**Folding search quadcopter: product brief**

**Who it is for**
- Police, fire and mountain-rescue crews who look for missing people at night and in rain.
- They need a folding quadcopter with a camera and a search kit: a loudspeaker and two spotlights.

**Flight**
- Take-off mass at most 4.0 kg with batteries and kit, plus 70 g of payload on the roof.
- 30 minutes in the air with lamps and cameras on.
- Full thrust at least 1.5 times the weight.
- Losing one battery in flight must leave enough power to hover.

**Search**
- Camera carries our chosen zoom camera (24.5 x 24.5 x 52 mm), wide camera (13 x 13 x 18 mm) and laser range finder (29 x 18 x 34 mm).
- With the aircraft level, it looks from straight down to 30 degrees up and 90 degrees to each side. The horizon stays level at 35 degrees of bank.
- Spotlights aim from straight down to 20 degrees up, with 45 W of LED power throughout the flight.
- Speech at 110 dB, measured at 1 m.
- Obstacles are sensed on all six sides, day and night.

**Handling**
- With the kit off, it folds into a case bay of 430 x 260 x 240 mm.
- One gloved person makes it ready in two minutes. Arms and batteries need no tools.
- Batteries charge at 26.1 V on the crews' existing chargers. None exceeds 160 Wh, so that crews can take them on airliners with approval.

**Environment**
- IP55 in flight and on the ground.
- Ready within 20 minutes after a night at -20 C.

**Business**
- 10,000 a year.
- Factory cost at most US$2,500.
- Processes and suppliers are open.

# The design

**What half an hour in the air demands**

At 4.07 kg the aircraft weighs 40 N, so each rotor carries 10 N. A 406 mm disc has 0.129 m2, and four of them need about 224 W in an ideal hover. At an assumed overall efficiency of 54 % that is 415 W. Lamps, cameras and computers add about 85 W. I budget 520 W, or 260 Wh for half an hour.

Propellers of 330 mm would fold more easily, but hover would rise to 415 x 406/330 = 511 W. The chosen cells would then last about 26 minutes. The 406 mm propeller stays, and its blades fold.

Twelve cells of 3.73 V and 5.88 Ah hold 263 Wh. One pack would break the 160 Wh limit, so there are two packs of six cells, 132 Wh each. Each delivers 35 A through its own ideal diode. One alone, nearly empty at 18 V, gives 35 x 18 = 630 W. Hover at the estimated 4.35 kg with payload takes 415 x (4.35/4.07)^1.5 + 85 = 544 W.

**Four arms that fold past each other**

Arms at one height would lie side by side when folded. That adds at least a 20 mm tube on each flank, and the folded width grows from about 234 to 274 mm, over the 260 allowed. So the front arms pivot low, at z = 56, and the rear arms high, at z = 141. They fold past each other.

The rear motors hang upside down. This brings the rotor discs to within about 20 mm of one height, and leaves the tops of the rear pods free for satellite antennas. The front pods carry legs. Two feet on the side frames complete the stance, 4.5 degrees nose up.

The tubes are carbon fibre, 20 x 18 mm. Full thrust of 18 N bends a front tube with 18 x 198 mm = 3.6 N m at its socket's mouth. Over a section modulus of 270 mm3 that is 13 MPa. Aluminium tubes of the same size would add about 50 g, which the mass limit can't spare.

**A hinge without rattle**

A loose lock matters: 0.1 mm of play at the end of a 19 mm key becomes 245/9.5 x 0.1 = 2.6 mm at the motor. The pivot bolt therefore carries a wedge with 8 degree flanks, which a spring lifts into the arm's root. The wedge forces the arm against its stop. Its 0.8 mm of spare travel takes up 0.8 x tan 8 = 0.11 mm of wear on each flank. A thumb button 8.8 mm wide releases it; its use with gloves is to be tested. A disc spring holds the folded arm by friction.

Each bracket's pad passes through the plastic hull and bears on a casting inside. Four M3 screws hold it. Full thrust gives about 4.1 N m there, or 165 N in each lower screw.

Brackets, plates and roots are die-cast in aluminium A380. At 40,000 of each family a year, milling them from solid would strain the cost aim. Only faces that set play are milled, and bores are reamed. The root is symmetrical and serves all four corners. Each motor's cant is set by the angle between two holes in its tube. Brackets and plates can't be shared, because the corners differ in hand and slope.

**Rotors**

Each is a direct-drive 3511 outrunner of 320 rpm/V. Hover needs about 0.23 N m against 0.3 rated. Full thrust takes about 210 W at the shaft. At an expected 4,900 rpm that is 0.41 N m, against a peak of 0.5. The motor gives 0.03 N m per ampere, so the peak draws 17 A, the controller's limit.

Two 4 x 9 x 4 mm bearings carry a hardened shaft. Its head and clip hold a front bell against its lift. On the inverted rear motors the thrust pushes the bell toward its base, and the press fit and the bonded bearing rings take it. Bases and bells are turned in 6061-T6. The blades are moulded in glass-filled nylon, which gives 80,000 a year at low cost.

**Body, heat and rain**

The shells are PC-ABS, moulded with 1.5 mm walls, draft and side cores. Carbon shells would be lighter but need hand work that the cost aim excludes. The loads run through two castings inside: a main frame for the rear arms and a front beam for the front arms. Side frames of filled nylon tie them together. Magnesium castings would weigh about a third less. Bare aluminium tolerates damp cooling air without a coating, so cost speaks for it; with the mass missed, the choice stays open.

The vision processor makes 12 W. A 40 mm fan draws filtered air through its finned sink, and a third of the fan draws over the speed controllers. The shells' seam has a lip and gasket, the hinge cables are potted, and low places drain. Each pack has 24 W of heaters.

**Keeping the camera still**

Geared servos would bring backlash, which a zoom lens magnifies. Pan, roll and tilt use three identical direct-drive motors of 0.03 N m. About 0.35 kg, balanced within 0.6 mm, asks only 0.35 x 9.81 x 0.0006 = 0.002 N m. The rest is for acceleration and wind. Each motor has two 6 x 10 x 3 mm bearings and a hollow shaft for cables. Four silicone dampers carry the assembly.

**The search kit**

A horn makes more speech from 15 W than a bare cone and faces forward. Two 27 W lamps share one axle. Even 120 g centred 20 mm off the axle needs 0.02 N m, and the servo is rated 0.15. Equal 22-tooth gears put the servo behind the axle, which stays hollow for the lamps' leads. The kit's die-cast base cools its board.

With fins 4 mm deep, heat would dim the lamps from 54 W to about two thirds, or 36 W, within minutes of hover. Holding 45 W takes 45/36 = 1.25 times the heat. The fins therefore stand 8 mm out and run 28 mm along the sink. That gives each lamp about 117 cm2 of surface against 71, or 1.6 times, for 18 g more on the pair. How much of that margin the heat's way from the LED to the fins uses up has to be worked out.

While the speaker sounds, the lamps dim by a sixth, to 45 W. Dimmed to 36 W, the kit would take 3.3 A. The other 9 W of light take about 10 W, or 0.6 A from packs at 18 V. That makes 3.9 A, so the port's fuse is set to 4.5 A, below the plug's 5 A.

**Bought parts and wiring**

Motors' windings and magnets, bearings, cells, cameras, servo, fan and tubes are bought. Three phase wires, the light's pair and an antenna lead run inside each tube and cross the hinge in a slack loop. Battery blades plug themselves in as a pack slides home.

**Assembly and service**

1. The power board on its beam, then the frame with fan and speed controllers, go into the hull.
2. Front arms, side frames and rear arms follow. The arms are plugged in before the flight board covers the controllers.
3. Belly, flight board, duct and gimbal come next.
4. Top shell and tail cover close the body.
5. Propellers, kit and batteries go on last.

The kit comes off with four screws and a plug. A blade comes off after its hub plate's two screws.

**Check against the brief**

- Mass: missed. I estimate 4.28 kg against 4.0. Lighter inner castings are the first remedy. Magnesium would save 0.28 kg only on 0.28 x 3 = 0.84 kg of castings, so those of hinges, gimbal and kit must get lighter too. None of the changes named in this list is in the model below yet; its release waits for them, and for the buyer's answer on the camera's view.
- Roof payload of 70 g: its weight is in the thrust sum, on top of that excess. With the kit on, the model has no fixing for it; one must be added, clear of the roof's sensors.
- Thrust: met by calculation, as 72 N over 42.7 N is 1.69. The rotor's 18 N is to be confirmed on a test stand.
- 30 minutes: missed. 263 Wh at 520 W gives about 30 minutes to empty, without landing reserve, and the excess mass shortens it. It needs cells with more energy at the same weight: 160 Wh a pack would leave 320 - 260 = 60 Wh for landing at 4.07 kg. That they fit the packs and bear charging to 26.1 / 6 = 4.35 V each, their current and their price are to be checked.
- One battery lost: met for hover power by calculation, 630 W against 544 W. The switch-over is to be tested.
- Camera modules: met; all three have seats in the camera's face at the brief's sizes, and the longest, 52 mm, lies in a housing 64 mm deep.
- Camera view: missed at the sides. The travel is there (105 degrees of pan, 135 down, 60 up, 45 of roll), but beyond about 70 degrees of pan a front motor and its arm stand in the picture, and raised views to the side look through a front rotor. Clearing it takes a longer nose than the case allows, so a question to the buyer: may the crew turn the aircraft to look further round?
- Lamp aim: met for travel with the aircraft level, from 90 down to 30 up. The canted rotors hover it about 3 degrees nose up, so the travel must grow to 93 down. Straight down, the front arms' hinges shade part of each beam. The light lost is to be calculated, and the lamp axle must move forward to clear them.
- Lamp power: missed in still air. It is 54 W at first. In a hover the lamps should hold at least 45 W, also while the speaker sounds: that takes 1.25 times the heat that small fins shed, and the sinks have 1.6 times the surface. This is to be confirmed by a trial. In still air heat dims the lamps further. How much more the sinks must shed to hold 45 W there has to be worked out, and the mass this adds must be saved on top of the 0.28 kg.
- 110 dB: to be tested. At 15 W, driver and horn must give 98 dB per watt.
- Obstacles: a stereo pair and an infrared ranger look out on each side; coverage is to be tested by day and by night.
- Folded size: about 385 x 234 x 214 mm by estimate, to be measured.
- Tool-free handling: met for arms and batteries. The two minutes are to be tested with the kit's four screws, which need a key; if these take too long, latches must replace them.
- 160 Wh: met, at 132 Wh a pack.
- Charging at 26.1 V: not shown. It puts 4.35 V on each cell, and common lithium polymer cells take 4.2. The maker must confirm the chosen cell for it, or another cell is needed. The fit of the packs' plugs to the existing chargers is to be tested.
- IP55: to be tested.
- Cold start: to be tested. Warming 588 g of cells by 30 K with 24 W takes about 12 minutes before losses.
- Cost: not costed. Castings, moulded shells, shared roots and one gimbal motor serve it, but parts, tools and assembly must be priced before release.

One more point is open: only friction holds a folded arm. Its hold against jolts must be calculated from the disc spring's force. If it is too weak, the hinge needs a catch for the folded arm, or the buyer must agree to supports in the case.

design.py (build123d, millimetres) builds the pieces and their assembly, and ends with product, the parts list, where each made piece names the folder of its shop programs. Its other words: bodies: what moves as one, the first standing still; joins: how the copies of a body hold; joints: a tree, each at 0 in the pose drawn; stops: copies that meet at the end of a range; couples: gears, screws, belts and cables; springs: their two ends; cables: drawn only; order: each copy with the way it comes from, and how far; show: about six seconds of the product at work; yearly: how many are made in a year; spec: the ratings, loads, sizes and flows of such a product; drives: what moves each axis; tools: tool points with their payload; balances: it walks, flies, swims or balances. Part 1 of 5:

FILE: design.py
"""Folding industrial quadcopter with a search kit: horn loudspeaker and two tilting spotlights."""
import math
from functools import cache
from typing import NamedTuple

from build123d import *


# ---------------------------------------------------------------- sizes
WALL = 1.5                      # moulded shells
INSIDE_R = 0.8                  # in the corners between their walls
SHUT_OFF = 3                    # lean of a notch's sides, which run on into the mould's shut-off
STOCK = 0.3                     # on the faces of a casting that are milled
CUT = Mode.SUBTRACT

# Body. It stands nose up on the front legs and the rear feet; its pieces are drawn level.
NOSE_UP, BODY_LIFT = 4.5, 3.5
NOSE_Y, TAIL_Y = -165, 82
BELLY_Z, DECK_Z, SEAM_Z, SHOULDER_Z, ROOF_Z = 17, 113, 149, 169, 174
POCKET_Z = 143                  # ceiling of the gimbal's pocket
BULKHEAD_Y = -57                # front of the battery bay
FLANK_X, FLANK_LEAN = 49.9, 1.2  # the flank at the seam, and its draft
CHEEK_X = 55.5
PILLARS = [(s * x, y, z) for s in (-1, 1) for x, y, z in ((37, -153, POCKET_Z), (31, 54, DECK_Z))]
PILLAR_TOP = 155
CHEEK_SCREWS, CHEEK_SCREW_X = [(-94, 141), (-27, 141)], 55.33
GASKET_T, GASKET_GAP, GASKET_X, LIP_H, LIP_ENDS = 0.8, 0.55, 22, 2, (-157, 74)  # foam tape in the seam, and the lip behind it
KIT_FEET = [(s * 29, y) for s in (-1, 1) for y in (-147, -55)]
PORT, PORT_STUD = (-27, -34), (-18.5, -34)  # payload socket, and the stud that tethers its cap
FLANK_EYES, FLANK_EYE_X, FLANK_IR = [(-75, 160), (-139, 160)], 54.5, (-110, 160.5)
ROOF_EYES, ROOF_IR, ROOF_BEACON, POWER_BUTTON = [(-32, -12), (32, -12)], (0, -12), (0, 12), (0, 34)
BELLY_EYES, BELLY_IR, BELLY_LIGHTS = [(0, -46), (0, 10)], (0, -18), [(-25, -18), (25, -18)]
NOSE_EYES, PILOT_EYE, NOSE_IR = [(-40, 160), (40, 160)], (-11, 156.5), (13, 156.7)
NOSE_NOTCH, WINDOW_RIM = 147.5, 1.4                     # the notch for the pilot camera lies inside the bezel
BEZEL_SCREWS = [(-29, 158), (28, 158)]
TAIL_EYES, TAIL_IR, TAIL_SCREWS = [(-28, 154.5), (28, 154.5)], (0, 154.5), [(-40, 145), (40, 145)]
TAIL_END = 96
EYE_D, IR_D, IR_PITCH, PILOT_D, BUTTON_D = 12, 10.5, 13.2, 16, 10
EYE_SLOT = 0.3                  # play of a stereo camera's far lens, each way along its base
STEREO_DEPTH, STEREO_BAR, SIDE_BARREL, IR_DEPTH, PILOT_DEPTH = 10.8, (7, 2.9), 5.4, 7.2, 22
FRAME_SCREWS, BEAM_SCREWS = [(-30, 118.5), (15, 118.5), (44.3, 118.5)], [(-75.2, 88), (-75.2, 111)]  # each side frame ties the main frame to the front beam
FLANK_SCREWS, FLANK_SPIGOT = FRAME_SCREWS + BEAM_SCREWS, 5.6
BELLY_SCREWS, BAY_FLOOR_Z = [(-47, 25), (12, 25)], 32.7
SOLE_AT, SOLE_PAD = (45.5, 0.2), (20, 2, 5.5)           # rubber under each rear foot
BEAM_Z, BEAM_TOP, BEAM_PINS, BEAM_RESTS = 46, 116, [(s * 38.5, -87.5) for s in (-1, 1)], (-30, 30)
LINING = WALL + 0.08            # from the flank to the castings behind it
BELLY_WAY = (15, 27)            # the belly's cables pass the bulkhead here
INTAKE, FILTER = [4.8 * k for k in range(-2, 3)], (25, 34, 4)
DRAIN_D, DUCT_X = 2, 20.3
DECK_DRAINS, OUTLET_FILTER = [(0, 76), *((s * x, y) for s in (-1, 1) for x, y in ((19, 28), (27, 76)))], (21, 126.3, 148.3, 4)

# Boards
BOARD = 1.6
ESC_SIZE, ESC_HOLES, ESC_Z = (34, 48), [(-13.5, -20.5), (13.5, 20.5)], 120
ESC_AT = [(-19, -32), (19, -32), (-19, 17), (19, 17)]
FLIGHT_SIZE, FLIGHT_HOLES, FLIGHT_AT = (88, 76), [(s * 40, y) for s in (-1, 1) for y in (-25, 33)], (0, -12, 136)
POWER_SIZE, POWER_FEET, POWER_AT = (84, 72), [(s * 30, z) for s in (-1, 1) for z in (-31, -22)], (0, -70, 82)
GIMBAL_SIZE, GIMBAL_HOLES, GIMBAL_AT = (42, 36), [(-17, -14), (17, 14)], (0, -130, 150)
KIT_SIZE, KIT_HOLES, KIT_AT = (36, 44), [(-14.5, -18.5), (14.5, 18.5)], (15.5, -93.8, 180.5)
KIT_PAD, KIT_PAD_T = (-10, 15, 3.5, 14), 1              # the gap pad under the kit board
PACK_SIZE, LIGHT_SIZE, IMU_SIZE, IMU_HOLES = (40, 69), (9, 15.9), (40, 24), [(-16, 0), (16, 0)]
FAN_AT, FAN_PITCH, FAN_T = (0, 56.3, 139.5), 32, 10
WEB_Y, WEB_T, HINGE_WALL = FAN_AT[1] - FAN_T, 4, 5.5   # the web joins the rear hinges and carries the fan
MODULE_AT, MODULE_SIZE, MODULE_H, IMU_Y = (0, 10), 44, 4.5, 21.5
SINK_BASE, SINK_H, SINK_FINS, SINK_HALF = 2.5, 13, 11, 20.2
INERTIAL_AT, INERTIAL_SIZE, INERTIAL_H = (23.5, -21), 14, 9
POLE_X, POLE_HOLE, WIRE_HOLE = 6, 3.6, 2.15
# Where the cables meet each board. The power board's small plugs stand on its front, where the hull leaves room for them.
POWER_PLUGS = {"flight": (-10, 30.5), "payload": (3, 30.5), "gimbal": (16, 30.5), "data": (-22, 30.5)}
POWER_OUTLETS, OUTLET_PITCH, OUTLET_L, OUTLET_HOLE = [(x, 18.5) for x in (22.5, -22.5, 7.5, -7.5)], 5, 14, 1.9  # XT30, mouth up, one for each speed controller
ESC_PLUGS = {"plus": (-13.6, 1), "minus": (7.5, -6.5), "throttle": (12.8, -20.4), "A": (-3, 19.8), "B": (-3, 13.6), "C": (-3, 7.4)}
FLIGHT_PLUGS = {"tail": (-39.5, 22), "right": (-39.5, 10), "belly": (-39.5, -2), "roof": (39.5, 22), "left": (39.5, 10), "nose": (39.5, -2),
                "supply": (-40.3, -18), "fan": (39.5, -16), "payload": (-33, -10.5), "gimbal": (28, -33.5), "data": (15, -33.5),
                **{f"{use} {k}": (x * (-1) ** (k + 1), ys[k // 2]) for k in range(4) for use, x, ys in (("throttle", 31.5, (-2, 18)), ("light", 31.5, (5.5, 25.5)))},
                **{f"aerial {k}": at for k, at in enumerate(((-25.5, -9), (25.5, -9), (-29, 33.5), (29, 33.5)))}}
GIMBAL_PLUGS = {"supply": (-17.5, 14.2), "flight": (-6.3, 14.6), "camera": (6.6, 14.6), "pan": (-8, -14.6), "roll": (3.2, -14.6), "tilt": (14.4, -14.6)}
CAMERA_PLUGS = {"gimbal": (-6, -8.2), "zoom": (-7, 8.2), "wide": (7, 8.2), "ranger": (7, -8.2)}
KIT_PLUGS = {"supply": (-14.7, 18), "speaker": (3.6, 18), "lamp 1": (-14.3, -11.5), "lamp 2": (14, -11.5), "servo": (-14.5, 11), "strobe": (-14.5, 3.4)}
PACK_PINS, LIGHT_PADS = [(x, -29) for x in (-12, -5.5, -2.75, 0, 2.75, 5.5, 12)], [(-1.6, -5.6), (1.6, -5.6)]  # a pack's two power posts, and five sense pins between them
PACK_PLUGS = {"heater 1": (-11.5, 26), "button": (0, 26), "heater 2": (11.5, 26)}  # side entry, on the cells' side

# Batteries
PACK_X, PACK_Z, PACK_W, PACK_H, PACK_FRONT, PACK_L = 23.7, 73, 45.5, 77, -55.8, 145.5
PLUG_UP, PLUG = 15, (16, 6, 11)                         # the plug lies off centre, so a pack goes in one way only
SEAL_T, SEAL_W, SEAL_SEAT = 3.2, 4, PACK_FRONT - 2      # the squeezed seal presses the pack against its latch
STOP_PROUD, STOP_W, STOP_Z = 0.85, 20, (36.6, 38.1)     # a lip on the pack's nose, between the runners, meets the bulkhead close under the deck before the plug bottoms
SOCKET_Y = PACK_Z + PLUG_UP - POWER_AT[2]
SOCKET_SCREWS, POWER_RELIEF = (-38.5, 0, 38.5), (74.5, 20, 1.2)  # a screw on each side of each socket; the beam is milled clear of the live copper below them
POWER_HOLES = POWER_FEET + [(x, SOCKET_Y) for x in SOCKET_SCREWS]
CELL = (6, 120, 70)             # the foam beside the cells lets them swell by a tenth
CELL_XS, CELL_Y, TERRACE = [(k - 2.5) * CELL[0] for k in range(6)], 17, 4
TAB, TAB_Z, TAB_SLOT = (0.2, 18), 12, (1, 19)           # every second cell is turned over, so that each tab lies beside the one that it joins
PACK_BOARD_Y, TAB_BOARD_Y, TAB_BOARD, TAB_BOARD_T = 9.6, 14.2, (38, 66), 1.2
LATCH_X, LATCH_Y, LATCH_LIFT, LATCH_HOOK, TAIL_FOOT = 31, 86.3, 4.5, 16.7, 124
LATCH_LEG, LATCH_PLAY = 24, 0.1
PACK_SHOULDER, PACK_LEDGE, RUNNERS = LATCH_Y - PACK_FRONT - 0.05, 4, [s * (PACK_X + x) for s in (-1, 1) for x in (-12, 12)]


class Arm(NamedTuple):
    pivot: tuple    # on the body, for the arm at +x
    droop: float    # tilt of the hinge's axis
    sweep: float    # from straight out, away from the folded side
    fold: float
    length: float   # pivot to motor
    roll: float     # cant of the motor about the tube
    aft: int        # 1 folds toward the tail, -1 toward the nose


FRONT = Arm((68, -87.3, 56), 4.2, 32.5, 121, 245, 7.5, 1)
REAR = Arm((69, 49.5, 141), -9.1, 41.6, 128, 230, 4.5, -1)
TUBE_D, TUBE_BORE, TUBE_START, TUBE_SHORT = 20, 18, 29, 11
KNUCKLE_R, KNUCKLE_H, FORK_H, FORK_PLATE, FORK_FLOOR = 12, 9.9, 10, 3.5, 5
TUBE_PIN_X, POD_PEG_X, TUBE_HOLE = 35, -23.5, 3         # a pin at the root and a peg in the pod set each motor's cant
BOLT_D, KEY, KEY_H, KEY_R, KEY_GRIP, LOCK_PUSH = 6, (8, 19), 6, 1.2, 3, 3.6
WEDGE, WEDGE_WEAR, GUIDE_PLAY, GUIDE_TURN = 8, 0.8, 0.15, 0.9  # the guide is turned by its play, so the wedge forces the arm against its stop
BOLT_TOP, BUTTON_Z, SPIGOT_D, SPRING_L = 21, FORK_H + FORK_PLATE + LOCK_PUSH, 5, 9
WELL_DRAIN_D, WELL_DRAIN_Y = 3, 6.5         # the key's well drains on both sides of the spring
DISC, DISC_RECESS = (7.2, 14, 0.5), 0.4     # DIN 2093 B 14 on the knuckle, drawn flat
FORK_LAND, FORK_RELIEF = (-8.5, 22, -8, 8), 0.4  # the root bears on this milled land, and clears the cast floor round it
BRACKET_SCREWS, BRACKET_PAD = [(across, up) for across in (-3, 13.5) for up in (-4.5, 5)], (-6.5, 17, -7.2, 7.9)
BRACKET_WIRE, CAP_SCREWS, STOP_SCREW, PLAY_SCREW, FORK_REACH, FORK_SIDE = 5.2, (-9.3, 21.5), (14, -15.2), (17, 4), 24, 27
PHASE_D, LIGHT_D, AERIAL_D, PHASE_R, THIN_WIRES = 2.2, 1.2, 1.1, 1.3, (1.1, 1.9)  # the wires in an arm, and where they lie in its bush

# Pods
CLAMP_BOSSES = [(x, s * y) for x, y in ((2, 21), (-21.5, 14)) for s in (-1, 1)]
CLAMP_GAP, MOTOR_LEAN, FRONT_SEAT, REAR_SEAT, NECK_H, LEG_L, POD_ROOF = 0.1, 6, 21, 14.5, 15, 61.3, 2.5
DISH_SCREWS = [(0, -11), (0, 11)]
DISH_H, CAP_H = 12, 35
POD_BOND = 0.06                 # room for the adhesive between a motor mount and its tube
POD_DRAIN_D, LEG_DRAINS = 2.5, [(8, s * 5.8) for s in (-1, 1)]

# Rotors: 3511 outrunner, inside
MOTOR_HOLES = [(9.5 * math.cos(a), 9.5 * math.sin(a)) for a in map(math.radians, (45, 135, 225, 315))]
MOTOR_WIRE, MOTOR_WIRE_D, BELL_TOP, BELL_UNDER, MOTOR_BEARINGS = (13, 0), 6, 30, 24, (0, 17.5)
MOTOR_JOURNAL_D, MOTOR_SEAT_D = 3.98, 8.99  # the 684 bearings are tight in their seats and slide on the shaft
BELL_DRAIN_R = 17.6
BLADE_PIVOT, POST_FLANGE, POST_H, ROOT_T, HUB_T, PROP_R = 16, 4.5, 9.5, 4.4, 2, 203
POST_D, POST_RECESS = 5, (6, 1)  # each post stands in a recess of the bell and passes through the hub plate, which ties it to the other
BLADE_FOLD, HUB_BAR = 95, (10.3, 2.4)
LAND = 1                        # the blades' edges
# radius, leading edge, trailing edge, thickness, pitch angle
BLADE = [(20, 4.2, -4.2, 3.6, 0), (25, 6.5, -6.5, 3.6, 8), (31, 9.5, -11, 3.6, 16), (39, 13, -19, 3.5, 21), (50, 15.5, -21.5, 3.4, 22), (65, 16.5, -20, 3.2, 21),
         (85, 16.5, -17.5, 3, 18), (110, 16.5, -14, 2.7, 15), (135, 16, -10.5, 2.4, 12.5), (160, 15.5, -7, 2.1, 10.5), (180, 14.5, -5, 1.9, 9.5),
         (191, 12.5, -4, 1.7, 9), (198, 9.5, -3.3, 1.5, 8.5), (PROP_R, 5, -2, 1.3, 8)]
PROP_ANGLES, BLADE_SWINGS = (110, 69, 89.5, 81), ((-4, 4), (1, -1), (0, 0), (3, -3))

# Gimbal
PAN_Y, PAN_Z, TILT_Y, TILT_Z = -156, 121, -168, 60
TILT_AT = (-8, 3)               # the tilt axis in the camera's housing: through its centre of mass
PAN_RANGE, PAN_LUG = 105, (2, 16.9, 18.6)               # the pan motor finds its zero between two stops
TILT_RANGE = (-135, 60)         # between its stops, from straight ahead
TILT_STOP_R, TILT_STOP_HEAD = 9.5, 3.8                  # the head of an M2 screw in the idler hub is the tilt's stop
TILT_SLOT, TILT_SLOT_DRAFT, HUB_FLAT = 4.6, 2, 10.5     # it runs in a slot of the yoke's ear, and a flat clocks the hub
AXIS_L = 15.8                   # back of a gimbal motor's base to the face of its bell
AXIS_HOLES = [(9.5 * math.cos(a), 9.5 * math.sin(a)) for a in map(math.radians, (90, 210, 330))]
AXIS_BEARINGS, AXIS_WIRE, SEAT_T, SHAFT_BORE = (1.2, 9), (0, -9.5), 2.3, 4.4
JOURNAL_D, SEAT_D, HUB_BORE = 5.98, 9.99, 5.95          # the MR106 bearings are tight in their seats and slide on the shaft
IDLER_SEAT, GIMBAL_WAY = 3.5, 8  # the idler pin's seat in its hub, and the cables' hole in the hull
ROLL_Y = -100.2                 # back of the roll motor
NECK_FOOT = 16.7                # the pan arm's neck leaves its cup this far above the roll axis
CAMERA_X, CAMERA_HALF, CAMERA_FACE, CAMERA_SEAM, CAMERA_BACK = 2.5, 30, -37, -27, 27
TILT_X, IDLER_X = CAMERA_X - CAMERA_HALF - AXIS_L, 40.5
ZOOM, WIDE, RANGER, RANGER_SIZE = (-10, -8.5), (21, 18), (-5.5, 17), (29, 18)
CAMERA_SCREWS = [(CAMERA_X + s * 26.3, 26.3) for s in (-1, 1)]
DAMPERS, DAMPER_Z = [(s * 26, y) for s in (-1, 1) for y in (-154, -126)], 127

# Search kit
LAMP_X, LAMP_Y, LAMP_Z, LAMP_BEARING_X = 73.5, -112, 189, 53
OPTIC_FACE, OPTIC_BED = 41, 0.5  # a bead of silicone under the barrel's lip seals the optic, holds it on the LED and lets it grow when hot
KIT_TOP, KIT_HALF, KIT_FRONT, KIT_BACK = 196.5, 36, -125, -62
KIT_SCREWS = [(s * x, y) for x, y in ((28.5, -68.9), (18, -118.5)) for s in (-1, 1)]
GEAR_MODULE, GEAR_TEETH, GEAR_X, GEAR_W = 0.8, 22, -33.3, 5.5
PIN_D, PIN_L, PIN_X = 1.5, 10, GEAR_X + GEAR_W - 1  # the axle gear's cross pin
SERVO_Y = LAMP_Y + GEAR_MODULE * GEAR_TEETH + 0.1
HORN_Z, HORN_Y, HORN_L, MOUTH, THROAT_R = 211.5, -92, 96, (37, 19.5), 9.5
CAN_DEPTH, CAN_TOP, CAN_HALF, SADDLES = 17, 243.5, 21, (-123.5, -119.5)
SERVO_X, SERVO_EARS = -27, (-10, 20.5)
CAN_SCREWS = [(s * x, z) for s in (-1, 1) for x, z in ((14.5, 234.5), (17.8, 199.5))]
CAN_FEET, KIT_LEAD = [(-12, -69), (12, -69)], -9
KIT_DRAIN_D, KIT_DRAIN_X, KIT_DRAIN_Z = 3, 19, 176.7  # at the foot of the rear wall, which is the lowest on the ground and in a hover
CAN_WIRE, CAN_WIRE_D = (9.5, HORN_Y + 10), 8.5  # the plugs of speaker and strobe pass here


# ---------------------------------------------------------------- features
def both(half):
    """A whole outline from its half at +x."""
    return [*half, *((-p[0], *p[1:]) for p in reversed(half))]


def rect(x0, x1, y0, y1):
    return [(x0, y0), (x1, y0), (x1, y1), (x0, y1)]


def outline(points, r=0, inset=0, z=0, even=False):
    """A polygon with round corners (a third number is that corner's radius), drawn in by inset, at height z; even."""
    corners = [Vector(p[0], p[1], z) for p in points]
    turn = math.copysign(1, sum(a.cross(b).Z for a, b in zip(corners, corners[1:] + corners[:1])))
    spans = []
    for k, b in enumerate(corners):
        u, v = (b - corners[k - 1]).normalized(), (corners[(k + 1) % len(corners)] - b).normalized()
        bend = turn * math.atan2(u.cross(v).Z, u.dot(v))
        b = b + Vector(-u.Y - v.Y, u.X + v.X) * (turn * inset / (1 + u.dot(v)))
        radius = points[k][2] if len(points[k]) > 2 else r
        radius = radius if even else radius and max(radius - math.copysign(1, bend) * inset, 0.4)
        leg = radius * math.tan(abs(bend) / 2)
        spans.append((b - u * leg, b + (v - u).normalized() * radius * (1 / math.cos(bend / 2) - 1), b + v * leg) if radius else (b,))
    edges = []
    for span, after in zip(spans, spans[1:] + spans[:1]):
        if len(span) > 1:
            edges.append(Edge.make_three_point_arc(*span))
        edges.append(Edge.make_line(span[-1], after[0]))
    return Wire(edges)


def tier(points, r, *levels, on=Plane.XY):
    """A drafted body: one outline at each level (height, inset); a third item is that level's own outline."""
    return Solid.make_loft([on * outline(level[2] if len(level) > 2 else points, r, level[1], level[0]) for level in levels], ruled=True)


def edges_at(shape, *heights, on=Plane.XY):
    """The edges that lie level, at these heights above a plane."""
    return shape.edges().filter_by(lambda edge: any(all(abs((edge @ t - on.origin).dot(on.z_dir) - z) < 0.01 for t in (0, 0.5, 1)) for z in heights))


def hollow(points, r, *levels, on=Plane.XY):
    """The room in a moulded tier: it is open at its first level, and all its other corners are round."""
    plan = lambda points: [(x, y, max((own[0] if own else r) - WALL, 1.5 * INSIDE_R)) for x, y, *own in points]
    room = Solid.make_loft([on * outline(plan(own[0] if own else points), 0, inset, z, even=True) for z, inset, *own in levels], ruled=True)
    return room.fillet(INSIDE_R, edges_at(room, *(level[0] for level in levels[1:]), on=on))


def slab(points, z0, z1, r=0, inset=0, on=Plane.XY):
    return Solid.extrude(on * Face(outline(points, r, inset, z0)), on.z_dir * (z1 - z0))


def rib(x0, x1, y0, y1, root, tip, on=Plane.XY, r=0, draft=0.6):
    """A drafted rib or pad; the sizes hold at its root."""
    return tier(rect(min(x0, x1), max(x0, x1), y0, y1), r, (root, 0), (tip, abs(tip - root) * slope(draft)), on=on)


def block(x0, x1, y0, y1, z0, z1):
    return Solid.make_box(x1 - x0, y1 - y0, z1 - z0, Plane((x0, y0, z0)))


def turned(profile, at=(0, 0, 0), along=(0, 0, 1)):
    """A body of revolution from its section, as (radius, height)."""
    section = Face(Wire.make_polygon([(r, 0, z) for r, z in profile]))
    return Plane(at, z_dir=along) * Solid.revolve(section, 360, Axis.Z)


def rod(d, at, along, length, draft=0):
    """A round boss or core pin; draft narrows it along its length."""
    return turned([(0, 0), (d / 2, 0), (d / 2 - length * slope(draft), length), (0, length)], at, along)


def pilot(at, along, depth):
    """The cored hole for a 2.2 mm tapping screw."""
    return rod(1.8, at, along, depth, 0.55)


def slope(degrees):
    return math.tan(math.radians(degrees))


def spun(point, degrees):
    return tuple(Vector(point[0], point[1]).rotate(Axis.Z, degrees))[:2] + tuple(point[2:])


def spot(place, *point):
    return (place * Pos(*point)).position


def way(place, *direction):
    return spot(place, *direction) - place.position


def facing(at, along):
    return Plane(at, z_dir=along).location


class Bore(NamedTuple):
    """A drilled hole: tapped, reamed or countersunk if it says so."""
    at: tuple
    along: tuple
    d: float
    depth: float
    tap: bool = False
    ream: bool = False
    sink: float = 0
    spot: float = 0     # the drill starts this far above the face


PITCH = {2: 0.4, 2.5: 0.45, 3: 0.5, 4: 0.7}


def drilled(bore):
    """The room that a bore takes; a tapped one runs on at its core size, and each ends in the drill's point."""
    r, z = bore.d / 2, bore.depth
    mouth = [(bore.sink / 2 + bore.spot, -bore.spot), (r, bore.sink / 2 - r)] if bore.sink else [(r, -bore.spot)]
    end = [(r, z)]
    if bore.tap:
        r, z = r - PITCH[bore.d] / 2, z + 3 * PITCH[bore.d]
        end += [(r, bore.depth), (r, z)]
    return turned([(0, -bore.spot), *mouth, *end, (0, z + 0.6 * r)], bore.at, bore.along)


UP, DOWN = (0, 0, 1), (0, 0, -1)
SIDE = Plane.YZ                                         # outlines as (y, z), built along +x
AHEAD = Plane.XZ                                        # outlines as (x, z), built along -y
ASTERN = Plane((0, 0, 0), x_dir=(-1, 0, 0), z_dir=(0, 1, 0))  # outlines as (-x, z), built along +y


def flank(z):
    """Half the hull's width at that height."""
    return FLANK_X - (SEAM_Z - z) * slope(FLANK_LEAN)


def eye_hole(at, along, d=EYE_D):
    return rod(d + 0.1, at, along, 30)


def stereo_holes(eyes, along):
    """A round hole places a stereo camera by one lens, and a slot takes the other."""
    near, far = map(Vector, eyes)
    with BuildPart() as slot:
        with BuildSketch(Plane(far, x_dir=far - near, z_dir=along)):
            SlotCenterToCenter(2 * EYE_SLOT, EYE_D + 0.1)
        extrude(amount=30)
    return [eye_hole(near, along), slot.part]


def pair(at, across):
    """The two windows of an infrared ranger."""
    return [Vector(at) + Vector(across) * (s * IR_PITCH / 2) for s in (-1, 1)]


# ---------------------------------------------------------------- where the links are
BODY = Pos(0, 0, BODY_LIFT) * Rot(-NOSE_UP, 0, 0)
SIDES = (-1, 1)
ARMS = [(FRONT, -1), (FRONT, 1), (REAR, -1), (REAR, 1)]
ARM_NAMES = ["front right", "front left", "rear right", "rear left"]


def hinge_on_body(arm, side):
    """x points outboard, z along the hinge."""
    return Pos(side * arm.pivot[0], *arm.pivot[1:]) * Rot(0, side * arm.droop, 0) * Rot(0, 0, 90 - 90 * side)


def flank_in_hinge(arm):
    """The hull's flank as a bracket sees it: z points outboard, x toward the folded side."""
    z = arm.pivot[2] + (arm.pivot[0] - FLANK_X) * slope(arm.droop)
    at = spot(hinge_on_body(arm, 1).inverse(), flank(z), arm.pivot[1], z)
    return Plane(at, x_dir=(0, 1, 0), z_dir=way(Rot(0, FLANK_LEAN - arm.droop, 0), 1, 0, 0))


def on_flank(arm, side, across, up=0.0, out=0.0):
    """A place on the flank behind a hinge, in the body's coordinates; z points outboard."""
    face = flank_in_hinge(arm)
    return hinge_on_body(arm, side) * facing(face.from_local_coords((across * side * arm.aft, up, out)), face.z_dir)


def fork_back(arm):
    """How far behind the pivot the bracket meets the flank, at its top."""
    face = flank_in_hinge(arm)
    return face.origin.X - (FORK_H - face.origin.Z) * face.z_dir.Z / face.z_dir.X


def loop_wall(arm):
    """The bracket's back wall, behind the wires' loop."""
    return fork_back(arm) + (4.6 if arm.droop > 0 else 3)


def bracket_screw(arm, across, up):
    """A bracket screw's head, as the hinge sees it. It leans from the flank's normal toward the fork, so that the key clears the fork's floor."""
    return facing((loop_wall(arm) - 0.45, across, up), flank_in_hinge(arm).z_dir * 0.35 + Vector(0.65, 0, 0))


HANDS = [side * arm.aft for arm, side in ARMS]          # 1: folds anticlockwise
HINGES = [BODY * hinge_on_body(arm, side) for arm, side in ARMS]
ROOTS = [hinge * Rot(0, 0, -hand * arm.sweep) for hinge, hand, (arm, _) in zip(HINGES, HANDS, ARMS)]
PODS = [root * Pos(arm.length, 0, 0) * Rot(side * arm.roll, 0, 0) for root, (arm, side) in zip(ROOTS, ARMS)]
FRONT_MOTOR = Rot(0, -MOTOR_LEAN, 0) * Pos(0, 0, FRONT_SEAT)
REAR_MOTOR = Rot(180, 0, 0) * Pos(0, 0, REAR_SEAT)
MOTORS = [pod * (FRONT_MOTOR if arm is FRONT else REAR_MOTOR) for pod, (arm, _) in zip(PODS, ARMS)]
ROTORS = [motor * Rot(0, 0, angle) for motor, angle in zip(MOTORS, PROP_ANGLES)]
BLADES = [[rotor * Rot(0, 0, turn) * Pos(BLADE_PIVOT, 0, BELL_TOP + POST_FLANGE + ROOT_T / 2 + 0.02) * Rot(0, 0, swing) * Rot(180 * (arm is REAR), 0, 0)
           for turn, swing in zip((0, 180), swings)] for rotor, swings, (arm, _) in zip(ROTORS, BLADE_SWINGS, ARMS)]

ROLL_ON_GIMBAL = Pos(0, ROLL_Y - TILT_Y, 0) * Rot(90, 0, 0) * Rot(0, 0, 180)
TILT_ON_GIMBAL = Pos(TILT_X, 0, 0) * Rot(0, 0, 90) * Rot(90, 0, 0) * Rot(0, 0, 90)
TILT_ON_CAMERA = Pos(0, *TILT_AT) * TILT_ON_GIMBAL
HUB_ON_CAMERA = Pos(CAMERA_X + CAMERA_HALF, *TILT_AT) * Rot(180 + sum(TILT_RANGE) / 2, 0, 0) * SIDE.location  # x points at the stop screw
PAN_ON_GIMBAL = Pos(0, PAN_Y - TILT_Y, PAN_Z - TILT_Z)
GIMBAL = BODY * Pos(0, TILT_Y, TILT_Z)                  # where roll and tilt cross
CAMERA = GIMBAL * Rot(NOSE_UP, 0, 0) * Pos(0, *TILT_AT).inverse()  # held level
AXES = [GIMBAL * PAN_ON_GIMBAL, GIMBAL * ROLL_ON_GIMBAL, GIMBAL * TILT_ON_GIMBAL]
BELLS = [AXES[0], AXES[1], CAMERA * TILT_ON_CAMERA]
LAMP_AXLE = BODY * Pos(0, LAMP_Y, LAMP_Z)
LAMPS = [LAMP_AXLE * Pos(s * LAMP_X, 0, 0) * Rot(90, 0, 0) * Rot(0, 0, 90 + 90 * s) for s in SIDES]
PACKS = [BODY * Pos(s * PACK_X, PACK_FRONT, PACK_Z) for s in SIDES]
LATCHES = [BODY * Pos(s * LATCH_X, LATCH_Y, TAIL_FOOT) for s in SIDES]
HORN_ON_BODY = Pos(0, HORN_Y - 2, HORN_Z) * AHEAD.location
BEZEL_ON_BODY = Pos(0, NOSE_Y, SEAM_Z) * Rot(-1, 0, 0) * Pos(0, -NOSE_Y, -SEAM_Z)


# ---------------------------------------------------------------- body
RIM = [(50, NOSE_Y, 5), (CHEEK_X, -148, 20), (CHEEK_X, 12, 6), (FLANK_X, 20, 1), (FLANK_X, TAIL_Y, 6)]
LIP = [(49.2, NOSE_Y, 5), (54.2, -148, 20), (CHEEK_X, -103, 0), *RIM[2:]]  # it follows the hull, which leans in under the nose
SHOULDER = [(47, NOSE_Y + 0.35, 5), (50.5, -148, 20), (50, -25, 40), (42.5, 28, 30), (40, TAIL_Y - 0.35, 6)]
CROWN = [(35, -156, 5), (42, -142, 20), (41, -25, 40), (34, 28, 30), (32, TAIL_Y - 1, 5)]
SPINE = [(-170, 140), (-170, ROOF_Z + 5), (-73, ROOF_Z + 5), (28, 167, 200), (90, 165.8), (90, 140)]
CHIN = [(-170, 160), (-170, 147), (-152, 136, 12), (-121, 131, 8), (-98, 105), (-80, 105), (-80, DECK_Z), (90, DECK_Z), (90, 160)]


def roof(y):
    return min(ROOF_Z, max(167 + (28 - y) * 12 / 101, 167 - (y - 28) / 52))


def hull_form(w):
    """The hull's outside, or with a wall its inside."""
    top, lean, body = SEAM_Z + bool(w), slope(FLANK_LEAN), hollow if w else tier
    level = lambda z: (z, w + (SEAM_Z - z) * lean)
    with BuildPart() as form:
        rim, jaw = (both([*nose, RIM[2], (46, 25.6, 2)]) for nose in ([*RIM[:2], (CHEEK_X, -105)], [(46, NOSE_Y, 5), (49.5, -148, 20), (CHEEK_X, -105)]))
        add(tier(jaw, 0, (top, w, rim), (134 + w / 2, w + 0.4), (122 + w / 2, w * 1.15 + 7)))  # cheeks
        add(tier(rect(-FLANK_X, FLANK_X, -130, TAIL_Y), 6, level(top), level(100)))
        add(slab(CHIN, -60, 60, inset=w, on=SIDE), mode=Mode.INTERSECT)
        if w:
            fillet(edges_at(form, DECK_Z + w).sort_by(Axis.Y)[1:], INSIDE_R)
        add(body(rect(-FLANK_X, FLANK_X, -103.5, BULKHEAD_Y + 0.7), 3, level(top), level(BELLY_Z + 3 + w / 2), (BELLY_Z + w, w * 0.6 + 5.3)))  # tub
        for s in SIDES:                                 # feet for the folded aircraft
            add(body(rect(s * 33, s * 44, -86, -64), 3, (BELLY_Z + 3, w), (w, w + 0.6, rect(s * 34, s * 44, -85.5, -67))))
        low, high = both([(41.5, -200), (41.5, -99, 3), (20, -85, 25)]), both([(41.5, -200), (41.5, -119, 3), (20, -110, 25)])
        pocket = tier(low, 0, (10, -w - 1.3), (106 + w / 2, -w), (POCKET_Z + w, 0.6 - w, high))
        add(pocket if w else pocket.fillet(WALL, edges_at(pocket, POCKET_Z).sort_by(Axis.Y)[1:]), mode=CUT)  # room for the gimbal
    return form.part


def bracket_window(arm, side):
    """A hinge bracket's pad passes the flank here, and bears on the casting behind it."""
    (_, y0, z0), (_, y1, z1) = (on_flank(arm, side, across, up).position for across, up in (BRACKET_PAD[::2], BRACKET_PAD[1::2]))
    return slab(rect(*sorted((y0, y1)), z0, z1), *sorted((side * (flank(z0) - WALL - 0.3), side * 90)), 1.5, -0.15, on=SIDE)


def plug_window(grow=0.0):
    """The opening for a battery's plug, about its middle."""
    x, z = PLUG[0] / 2 + 1.5 + grow, PLUG[1] / 2 + 1.5 + grow
    return rect(-x, x, -z, z)


def hull_cores():
    """Side holes: the brackets' pads, side frame and cheek screws, battery plugs, tail screws, the belly's cables."""
    cores = {"-X": [], "+X": [], "+Y": []}
    for side, name in zip(SIDES, cores):
        cores[name] += [bracket_window(arm, side) for arm in (FRONT, REAR)]
        cores[name] += [rod(FLANK_SPIGOT + 0.3, (side * (flank(z) - WALL - 0.3), y, z), (side, 0, 0), 40) for y, z in FLANK_SCREWS]
        cores[name] += [rod(2.5, (side * (CHEEK_X - WALL - 0.5), y, z), (side, 0, 0), 40) for y, z in CHEEK_SCREWS]
    cores["+Y"] += [Pos(s * PACK_X, 0, PACK_Z + PLUG_UP) * slab(plug_window(), BULKHEAD_Y - 3, 120, 1, on=ASTERN) for s in SIDES]
    cores["+Y"] += [Pos(s * PACK_X, 0, PACK_Z + PLUG_UP) * slab(plug_window(SEAL_W + 0.2), SEAL_SEAT, 120, 5, on=ASTERN) for s in SIDES]  # the seals' seats, square to the packs
    cores["+Y"] += [rod(1.7, (x, TAIL_Y - 8.5, z), (0, 1, 0), 50) for x, z in TAIL_SCREWS] + [rod(6, (BELLY_WAY[0], BULKHEAD_Y - 5, BELLY_WAY[1]), (0, 1, 0), 180)]
    return cores


def duct(root, tip):
    """Two walls from the fan to the outlet, so that the warm air can't come round again."""
    return [rib(s * DUCT_X, s * (DUCT_X + 1.7), WEB_Y + 1.3, TAIL_Y + 2, root, tip, draft=0.55) for s in SIDES]


BEZEL_PODS = [(at, 21, 11) for at in NOSE_EYES] + [(PILOT_EYE, 31, 11)] + [((at.X, at.Y), 18, 10.5) for at in pair(NOSE_IR, (0, 1, 0))]


def arch(x0, x1, root, crown, r):
    """An outline with drafted sides that ends in two round corners, above or below its root."""
    lean = abs(crown - root) * slope(1)
    return [(x0, root, 0), (x1, root, 0), (x1 - lean, crown, r), (x0 + lean, crown, r)]


def bezel_backs(pods, root, way):
    """Thin walls that shut the back of the bezel's pods where these stand beyond the shell; way is 1 upward and -1 downward."""
    wall = rib(-60, 60, NOSE_Y + 0.15, NOSE_Y + 2.3, root, root + way * 24, draft=1.1)
    return [slab(arch(x - d / 2, x + d / 2, root, z + way * (d / 2 - 0.1), d / 2 - 0.7), -NOSE_Y - 4, -NOSE_Y + 1, on=AHEAD) & wall for (x, z), d, _ in pods]


def seam_notches(root, outlet, nose):
    """The air outlet and the pilot camera's opening, from the seam to these heights."""
    return [rib(-20, 20, TAIL_Y - 4, TAIL_Y + 4, root, outlet, draft=SHUT_OFF), rib(PILOT_EYE[0] - 10.3, NOSE_IR[0] + 8.3, NOSE_Y - 3, NOSE_Y + 4, root, nose, draft=SHUT_OFF)]


def hull_notches():
    return seam_notches(SEAM_Z + 1, TAIL_FOOT + 3, NOSE_NOTCH)


def bulkhead_cove():
    """It rounds the corner between the bulkhead and the deck."""
    face = lambda z: (BULKHEAD_Y + 0.7 - (SEAM_Z - z) * slope(FLANK_LEAN), z)
    section = [(BULKHEAD_Y - 1, DECK_Z - 2), face(DECK_Z - 2), (*face(DECK_Z), INSIDE_R), (BULKHEAD_Y + 2, DECK_Z), (BULKHEAD_Y + 2, DECK_Z + 1), (BULKHEAD_Y - 1, DECK_Z + 1)]
    return slab(section, 3.5 - FLANK_X, FLANK_X - 3.5, on=SIDE)


def make_hull():
    with BuildPart() as room:
        add(hull_form(WALL))
        add(duct(DECK_Z, SEAM_Z + 2), mode=CUT)
        fillet(room.edges(Select.NEW).filter_by_position(Axis.Z, DECK_Z, SEAM_Z), INSIDE_R)
        add([rib(x - 2.2, x + 2.2, TAIL_Y - 10, TAIL_Y + 2, DECK_Z, SEAM_Z + 2, draft=0.55) for x, _ in TAIL_SCREWS], mode=CUT)
        add([rod(4.4, (x, y, BELLY_Z), UP, BEAM_Z - BELLY_Z, 0.6) for x, y in BEAM_PINS], mode=CUT)  # the front beam's seats
        add([rib(x, math.copysign(50, x), y - 0.9, y + 0.9, BELLY_Z, BEAM_Z - 1) for x, y in BEAM_PINS], mode=CUT)
        add([rib(x - 0.9, x + 0.9, -83, -73, BELLY_Z, BEAM_Z) for x in BEAM_RESTS], mode=CUT)
    with BuildPart() as hull:
        add(hull_form(0))
        bottom = hull.faces().filter_by_position(Axis.Z, BELLY_Z - 0.01, BELLY_Z + 0.01)[0]
        fillet([edge for foot in bottom.inner_wires() for edge in foot.edges()], INSIDE_R)
        add(bulkhead_cove())
        add(rib(-0.85, 0.85, BULKHEAD_Y + 3, 70, DECK_Z + 0.5, DECK_Z - 6, draft=1))  # guide between the batteries
        fillet(hull.edges(Select.NEW), INSIDE_R)
        add([back & block(-60, 60, NOSE_Y, 0, 0, POCKET_Z + 1.2) for back in bezel_backs(BEZEL_PODS[2:4], 157, -1)])
        add(room.part, mode=CUT)
        add([rod(9, (x, y, z + 0.7), UP, PILLAR_TOP - z - 0.7, 0.7) for x, y, z in PILLARS])
        fillet(hull.edges(Select.NEW), INSIDE_R)
        add([rod(6, (x, y, POCKET_Z + 0.7), UP, 6, 1) for x, y in DAMPERS])
        boards = [(GIMBAL_AT[0] + x, GIMBAL_AT[1] + y) for x, y in GIMBAL_HOLES]
        add([rod(4.8, (x, y, POCKET_Z + 0.7), UP, GIMBAL_AT[2] - POCKET_Z - 0.7, 1) for x, y in boards])
        add(rod(3, (GIMBAL_AT[0] - 17, GIMBAL_AT[1] + 9, POCKET_Z + 0.7), UP, GIMBAL_AT[2] - POCKET_Z - 0.7, 3))  # rest under the board's supply plug
        add([rib(x - 0.7, x + 0.7, BULKHEAD_Y + 3, 70, DECK_Z + 0.5, PACK_Z + PACK_H / 2 + 0.05) for x in RUNNERS])
        add([rod(2.4, (x, y, BEAM_Z), UP, 3, 2) for x, y in BEAM_PINS])
        add([rod(6, (x, y, z - 1), UP, PILLAR_TOP - z - 1, 0.7) for x, y, z in PILLARS], mode=CUT)
        add([rod(2.5, (x, y, PILLAR_TOP - 3), UP, 4) for x, y, _ in PILLARS], mode=CUT)
        add([rod(2.3, (x, y, POCKET_Z - 1), UP, 10) for x, y in DAMPERS], mode=CUT)
        add([rod(1.7, (x, y, GIMBAL_AT[2]), DOWN, 5.6) for x, y in boards], mode=CUT)
        add(rod(GIMBAL_WAY, (0, PAN_Y, POCKET_Z - 1), UP, 4), mode=CUT)  # gimbal's cables
        add([block(x - 1.7, x + 1.7, -105.5, -89.5, 110, 142) for x in INTAKE], mode=CUT)  # air intake
        add([rod(DRAIN_D, (s * 39, -76, -1), UP, 4) for s in SIDES], mode=CUT)  # rain leaves by the feet
        add([rod(DRAIN_D, (x, y, DECK_Z - 1), UP, 4) for x, y in DECK_DRAINS], mode=CUT)  # and by the deck, which falls toward the tail
        add(hull_notches(), mode=CUT)
        add([core for cores in hull_cores().values() for core in cores], mode=CUT)
    return hull.part


def top_form(w):
    with BuildPart() as form:
        add(tier(both(RIM), 0, (SEAM_Z + GASKET_GAP - bool(w), w * 0.9), (SHOULDER_Z - w * 0.6, w * 0.95, both(SHOULDER)), (ROOF_Z - w, w * 0.4, both(CROWN))))
        add(slab(SPINE, -60, 60, inset=w, on=SIDE), mode=Mode.INTERSECT)
    return form.part


def top_cores():
    """Windows of the side sensors, and the holes of the cheek and bezel screws."""
    cores = {name: stereo_holes([(s * 48, y, z) for y, z in FLANK_EYES], (s, 0, 0)) + [eye_hole(at, (s, 0, 0), IR_D) for at in pair((s * 48, *FLANK_IR), (0, 1, 0))]
             + [rod(1.7, (s * 48, y, z), (s, 0, 0), 30) for y, z in CHEEK_SCREWS] for s, name in zip(SIDES, ("-X", "+X"))}
    return {**cores, "-Y": [rod(2.5, (x, NOSE_Y + 2.2, z), (0, -1, 0), 40) for x, z in BEZEL_SCREWS]}


def top_notches():
    return seam_notches(SEAM_Z - 1, 162, 166)


def roof_rim(y):
    """The height of a window's rim on the roof."""
    return roof(y - 6) + 0.2


def window_rims():
    """Each side sensor looks out of a low frame, which runs out into the flank below it."""
    windows = [(y, z, 0, EYE_D / 2) for y, z in FLANK_EYES] + [(*FLANK_IR, IR_PITCH / 2, IR_D / 2)]
    frames = [slab(arch(y - half - r - WINDOW_RIM - 0.2, y + half + r + WINDOW_RIM + 0.2, 152, z + r + WINDOW_RIM, r + WINDOW_RIM - 0.3), 48, 60, on=SIDE)
              & rib(0, FLANK_EYE_X - 0.1 - 0.3 * bool(half), NOSE_Y, 0, 151, 170, draft=1) for y, z, half, r in windows]
    return frames + [frame.mirror(Plane.YZ) for frame in frames]


def make_top_shell():
    """Its lip lies inside the hull's rim, behind the gasket; four tabs take the cheek screws."""
    sides = rib(-60, 60, *LIP_ENDS, 160, SEAM_Z - LIP_H - 2)
    tabs = [tier(rect(s * 48.6, s * 53.6, y - 2.3, y + 2.3), 0, (z - 3.5, 0), (172, -0.4, rect(s * 48.6, s * 54, y - 2.3, y + 2.3))) for s in SIDES for y, z in CHEEK_SCREWS]
    seats = [rod(7, (x, y, ROOF_Z - 6.5), UP, 8, -1) for x, y in KIT_FEET] + [rod(EYE_D + 3, (x, y, roof_rim(y) - SIDE_BARREL), UP, 6, -1) for x, y in ROOF_EYES]  # of the kit and the stereo camera
    with BuildPart() as room:
        add(top_form(WALL))
        fillet(edges_at(room, SHOULDER_Z - WALL * 0.6), INSIDE_R)
        fillet(room.faces().filter_by_position(Axis.Z, 160, SHOULDER_Z).sort_by(Axis.Y)[-1].edges().sort_by(Axis.Y)[-3:], INSIDE_R)  # round the roof's tail end
        add([*duct(168, SEAM_Z + GASKET_GAP), rib(-21, 21, WEB_Y + 4, WEB_Y + 5.4, 168, FAN_AT[2] + 21.3), *seats], mode=CUT)
        fillet(room.edges(Select.NEW), INSIDE_R)
        add(slab(both(RIM), SEAM_Z - LIP_H - 1, SEAM_Z, inset=WALL))
        add(sides - tier(both(LIP), 0, (SEAM_Z - LIP_H - 3, WALL + 1.15), (161, WALL + 1.35)), mode=CUT)
        add([rod(4.4, (x, y, PILLAR_TOP), UP, 20, -0.7) for x, y, _ in PILLARS], mode=CUT)
        add([rib(s * (FLANK_EYE_X - SIDE_BARREL), s * 60, y - 7.3, y + 7.3, 168, z - 7.3, draft=0.55) for s in SIDES for y, z in FLANK_EYES], mode=CUT)
        add(tabs, mode=CUT)
    with BuildPart() as shell:
        add(top_form(0))
        add(bezel_backs([*BEZEL_PODS[:2], BEZEL_PODS[2], BEZEL_PODS[4]], SEAM_Z + GASKET_GAP, 1))
        add(window_rims())
        add(tier(both(LIP), 0, (SEAM_Z - LIP_H, WALL + 0.25), (SEAM_Z + 1, WALL + 0.2)) & sides)
        add([tab & block(-60, 60, NOSE_Y, TAIL_Y, 0, SEAM_Z + 1) for tab in tabs])
        add(room.part, mode=CUT)
        add([pilot((x, y, PILLAR_TOP), UP, 9) for x, y, _ in PILLARS], mode=CUT)
        add([rod(4, (x, y, ROOF_Z + 1), DOWN, 6.3) for x, y in KIT_FEET], mode=CUT)
        add(stereo_holes([(x, y, 160) for x, y in ROOF_EYES], UP), mode=CUT)
        add([eye_hole((*ROOF_BEACON, 160), UP), eye_hole((*POWER_BUTTON, 160), UP, BUTTON_D)], mode=CUT)
        add([eye_hole(at, UP, IR_D) for at in pair((*ROOF_IR, 160), (1, 0, 0))], mode=CUT)
        add(slab(rect(PORT[0] - 4.05, PORT[0] + 4.05, PORT[1] - 7.05, PORT[1] + 7.05), 165, 180, 2), mode=CUT)
        add(rod(2.5, (*PORT_STUD, 165), UP, 15), mode=CUT)
        add(top_notches(), mode=CUT)
        add([core for cores in top_cores().values() for core in cores], mode=CUT)
    return shell.part

def bezel_form(w):
    back = -NOSE_Y - bool(w)
    with BuildPart() as form:
        add(tier(both([(20, 146.5, 20), (42, 152, 1), (42, 168.5, 1), (20, 167.5, 20)]), 0, (back, w), (-NOSE_Y + 9 - w, w + 0.5), on=AHEAD))
        for (x, z), d, high in BEZEL_PODS:
            r, h = d / 2 - w, high - w - NOSE_Y - back
            add(turned([(0, 0), (r, 0), (r - 0.3, h - 1), (r - 1.3, h), (0, h)], (x, -back, z), (0, -1, 0)))
    return form.part


def make_nose_bezel():
    with BuildPart() as room:
        add(bezel_form(1.3))
        add([rod(4.4, (x, NOSE_Y, z), (0, -1, 0), 12, -1) for x, z in BEZEL_SCREWS], mode=CUT)
    with BuildPart() as bezel:
        add(bezel_form(0))
        add(turned([(0, 10), (11.8, 10), (11.8, 11), (11.2, 11.8), (9.3, 11.8), (8.8, 11), (0, 11)], (PILOT_EYE[0], NOSE_Y, PILOT_EYE[1]), (0, -1, 0)))  # rim round the pilot camera
        add(room.part, mode=CUT)
        add([rod(1.7, (x, NOSE_Y, z), (0, -1, 0), 7) for x, z in BEZEL_SCREWS], mode=CUT)
        add(stereo_holes([(x, NOSE_Y, z) for x, z in NOSE_EYES], (0, -1, 0)), mode=CUT)
        add(eye_hole((PILOT_EYE[0], NOSE_Y, PILOT_EYE[1]), (0, -1, 0), PILOT_D), mode=CUT)
        add([eye_hole(at, (0, -1, 0), IR_D) for at in pair((NOSE_IR[0], NOSE_Y, NOSE_IR[1]), UP)], mode=CUT)
    return bezel.part


def tail_form(w):
    rim, face = both([(45, TAIL_FOOT, 3), (47, 150, 10), (40, 166, 5)]), both([(42, TAIL_FOOT + 0.2 + w / 3, 3), (44, 150, 10), (37, 163.5, 5)])
    return tier(rim, 0, (TAIL_Y - bool(w), w), (TAIL_END - 4 - w / 2, w + 0.14), (TAIL_END - w, w, face), on=ASTERN)


def tail_notches():
    """The latches pass the cover's lower wall here."""
    return [rib(x - 6.7, x + 6.7, TAIL_FOOT - 2, TAIL_FOOT + 3, TAIL_Y - 1, LATCH_Y + 4 + LATCH_PLAY, on=ASTERN, draft=SHUT_OFF) for x in (-LATCH_X, LATCH_X)]


def make_tail_cover():
    with BuildPart() as room:
        add(tail_form(WALL))
        fillet(edges_at(room, TAIL_END - 4 - WALL / 2, TAIL_END - WALL, on=ASTERN), INSIDE_R)
        whole, seat = room.part, TAIL_FOOT + 5.6 + SPRING_L
        add([rib(x - 7.4, x + 7.4, TAIL_FOOT, seat + 1.4, TAIL_END, TAIL_Y + 0.2, on=ASTERN) for x in (-LATCH_X, LATCH_X)], mode=CUT)
        fillet(room.edges(Select.NEW), INSIDE_R)
        for x in (-LATCH_X, LATCH_X):                   # the latch's guide up to its spring's seat, and the way of its leg
            add(whole & rib(x - 6.25, x + 6.25, TAIL_FOOT, seat + 0.08, TAIL_Y - 1, TAIL_END, on=ASTERN))
            add(rib(x - 6.25, x + 6.25, seat - 1, seat + 3, TAIL_Y - 1, LATCH_Y - 1.3, on=ASTERN))
        add([rod(7.4, (x, TAIL_Y, z), (0, 1, 0), 16, -1) for x, z in TAIL_SCREWS], mode=CUT)
    with BuildPart() as cover:
        add(tail_form(0))
        add([rib(s * (x - 1.5), s * (x + 0.9), z - 0.8, z + 0.8, TAIL_Y, TAIL_END - 5, on=ASTERN) for s in SIDES for x, z in ((45.5, 131), (45.9, 136), (46.3, 141), (46.6, 146))])
        add(room.part, mode=CUT)
        add([rod(4.8, (x, TAIL_Y + 2, z), (0, 1, 0), 14, -1) for x, z in TAIL_SCREWS] + [rod(2.5, (x, TAIL_Y - 1, z), (0, 1, 0), 4) for x, z in TAIL_SCREWS], mode=CUT)
        add(stereo_holes([(x, TAIL_END - 5, z) for x, z in TAIL_EYES], (0, 1, 0)), mode=CUT)
        add([eye_hole(at, (0, 1, 0), IR_D) for at in pair((TAIL_IR[0], TAIL_END - 5, TAIL_IR[1]), (1, 0, 0))], mode=CUT)
        add([slab(rect(x - 1.6, x + 1.6, 128, 147), TAIL_END - 3, TAIL_END + 1, 1.2, on=ASTERN) for x in range(-18, 19, 6)], mode=CUT)  # air outlet
        add(tail_notches(), mode=CUT)
    return cover.part


def flank_place(side):
    """A side frame lies on the flank: y is up, z outboard."""
    return Plane((side * flank(0), 0, 0), x_dir=(0, side, 0), z_dir=(side, 0, -slope(FLANK_LEAN))).location


def sole_place(side):
    return Pos(side * SOLE_AT[0], SOLE_AT[1]) * Rot(0, 0, side * NOSE_UP)


def make_side_frame_left():
    plate = [(-80, 122), (-80, 82), (-59, 78), (-59, 21), (16, 21), (33, 1.5), (58, 3.5), (58.2, 9.6), (29, 66), (52, 104), (52, 122)]
    strut = [(28, 121), (50.5, 121), (50.5, 104.5), (27.5, 66), (56.5, 10), (56.8, 4.6), (34, 3), (6, 42), (19, 77), (10, 94)]
    window = [(2, 96), (14, 78), (-2, 50), (-25, 52)]
    rest = rect(-57, -45, 86, 98)                       # the folded blades lie on it
    (long, thick, wide), sunk = SOLE_PAD, FRAME_SCREWS[-1]
    with BuildPart() as frame:
        add(tier(plate, 2.5, (0, 0), (2, 0.2)))
        add(tier(strut, 2, (1, 0), (6, 1.8)))
        add(tier(rest, 3, (1, 0), (12, 1.2)))
        add(tier(window, 2.5, (1, -3.6), (3.2, -1.5)))  # bevelled frame round the window
        add([tier(rect(y0, y1, z - 1.5, z + 1.5), 0, (1, 0), (2.9, 1)) for y0, y1, z in ((-70, 24, 112), (-57.5, -20, 73))])  # creases
        add(sole_place(1) * rib(-long / 2 - 1, long / 2 + 1, thick, thick + 3.6, 0, wide + 0.5, r=0.8, draft=0.55))
        add([rib(-55, y, z - 0.7, z + 0.7, 0.5, PACK_X + PACK_W / 2 + 0.25 - flank(z)) for y, z in ((0, 41), (4, 104))])  # battery rails
        add([hollow(strut, 2, (-0.2, 1.7), (4.2, 3.2)) - rod(8.4, (*sunk, -1), UP, 6, -1), hollow(rest, 3, (-0.2, 1.7), (10.2, 2.8))], mode=CUT)
        add(rib(24, 49, DECK_Z - 2.3, DECK_Z - 0.02, 4.5, -2.3, draft=0.55))  # the deck stands on this ledge, so a landing doesn't shear the screws
        add([rod(FLANK_SPIGOT, (y, z, 0.5), DOWN, LINING + 0.5, 1) for y, z in FLANK_SCREWS])  # these pass the hull and bear on the castings
        add(tier(window, 2.5, (-1, 0), (3.4, -1.1)), mode=CUT)  # window on the battery
        add(rod(5.4, (*sunk, 2), UP, 5, -1), mode=CUT)
        add([rod(2.7, (y, z, -2), UP, 9) for y, z in FLANK_SCREWS] + [rod(2.5, (y, z, -1), UP, 9) for y, z in BELLY_SCREWS], mode=CUT)
    return frame.part


def make_side_frame_right():
    return mirror(make_side_frame_left(), Plane.YZ)


def belly_form(w):
    plan = rect(-flank(BAY_FLOOR_Z) + 0.02, flank(BAY_FLOOR_Z) - 0.02, BULKHEAD_Y - 1, 22)
    return (hollow if w else tier)(plan, 4, (BAY_FLOOR_Z + bool(w), w), (21 + w / 2, w + (BAY_FLOOR_Z - 21) * slope(FLANK_LEAN)), (BELLY_Z + w, 4 + w * 0.6))


def belly_cores():
    return {name: [rod(1.6, (s * 38.5, y, z), (s, 0, 0), 40, -0.55) for y, z in BELLY_SCREWS] for s, name in zip(SIDES, ("-X", "+X"))}


def belly_notches():
    """The way of the sensors' cable."""
    return [rib(BELLY_WAY[0] - 3.2, BELLY_WAY[0] + 3.2, BULKHEAD_Y - 3, BULKHEAD_Y + 3, BAY_FLOOR_Z + 1, 23, draft=SHUT_OFF)]


def make_belly():
    with BuildPart() as room:
        add(belly_form(WALL))
        add([rib(s * 37, s * 50, y - 2.2, y + 2.2, BELLY_Z, BAY_FLOOR_Z + 2) for y, _ in BELLY_SCREWS for s in SIDES], mode=CUT)
    with BuildPart() as belly:
        add(belly_form(0))
        add(room.part, mode=CUT)
        add(stereo_holes([(x, y, BELLY_Z + 3) for x, y in BELLY_EYES], DOWN), mode=CUT)
        add([eye_hole((x, y, BELLY_Z + 3), DOWN) for x, y in BELLY_LIGHTS], mode=CUT)
        add([eye_hole(at, DOWN, IR_D) for at in pair((*BELLY_IR, BELLY_Z + 3), (1, 0, 0))], mode=CUT)
        add(rod(DRAIN_D, (-20, 14, BELLY_Z - 1), UP, 4), mode=CUT)
        add(belly_notches(), mode=CUT)
        add([core for cores in belly_cores().values() for core in cores], mode=CUT)
    return belly.part
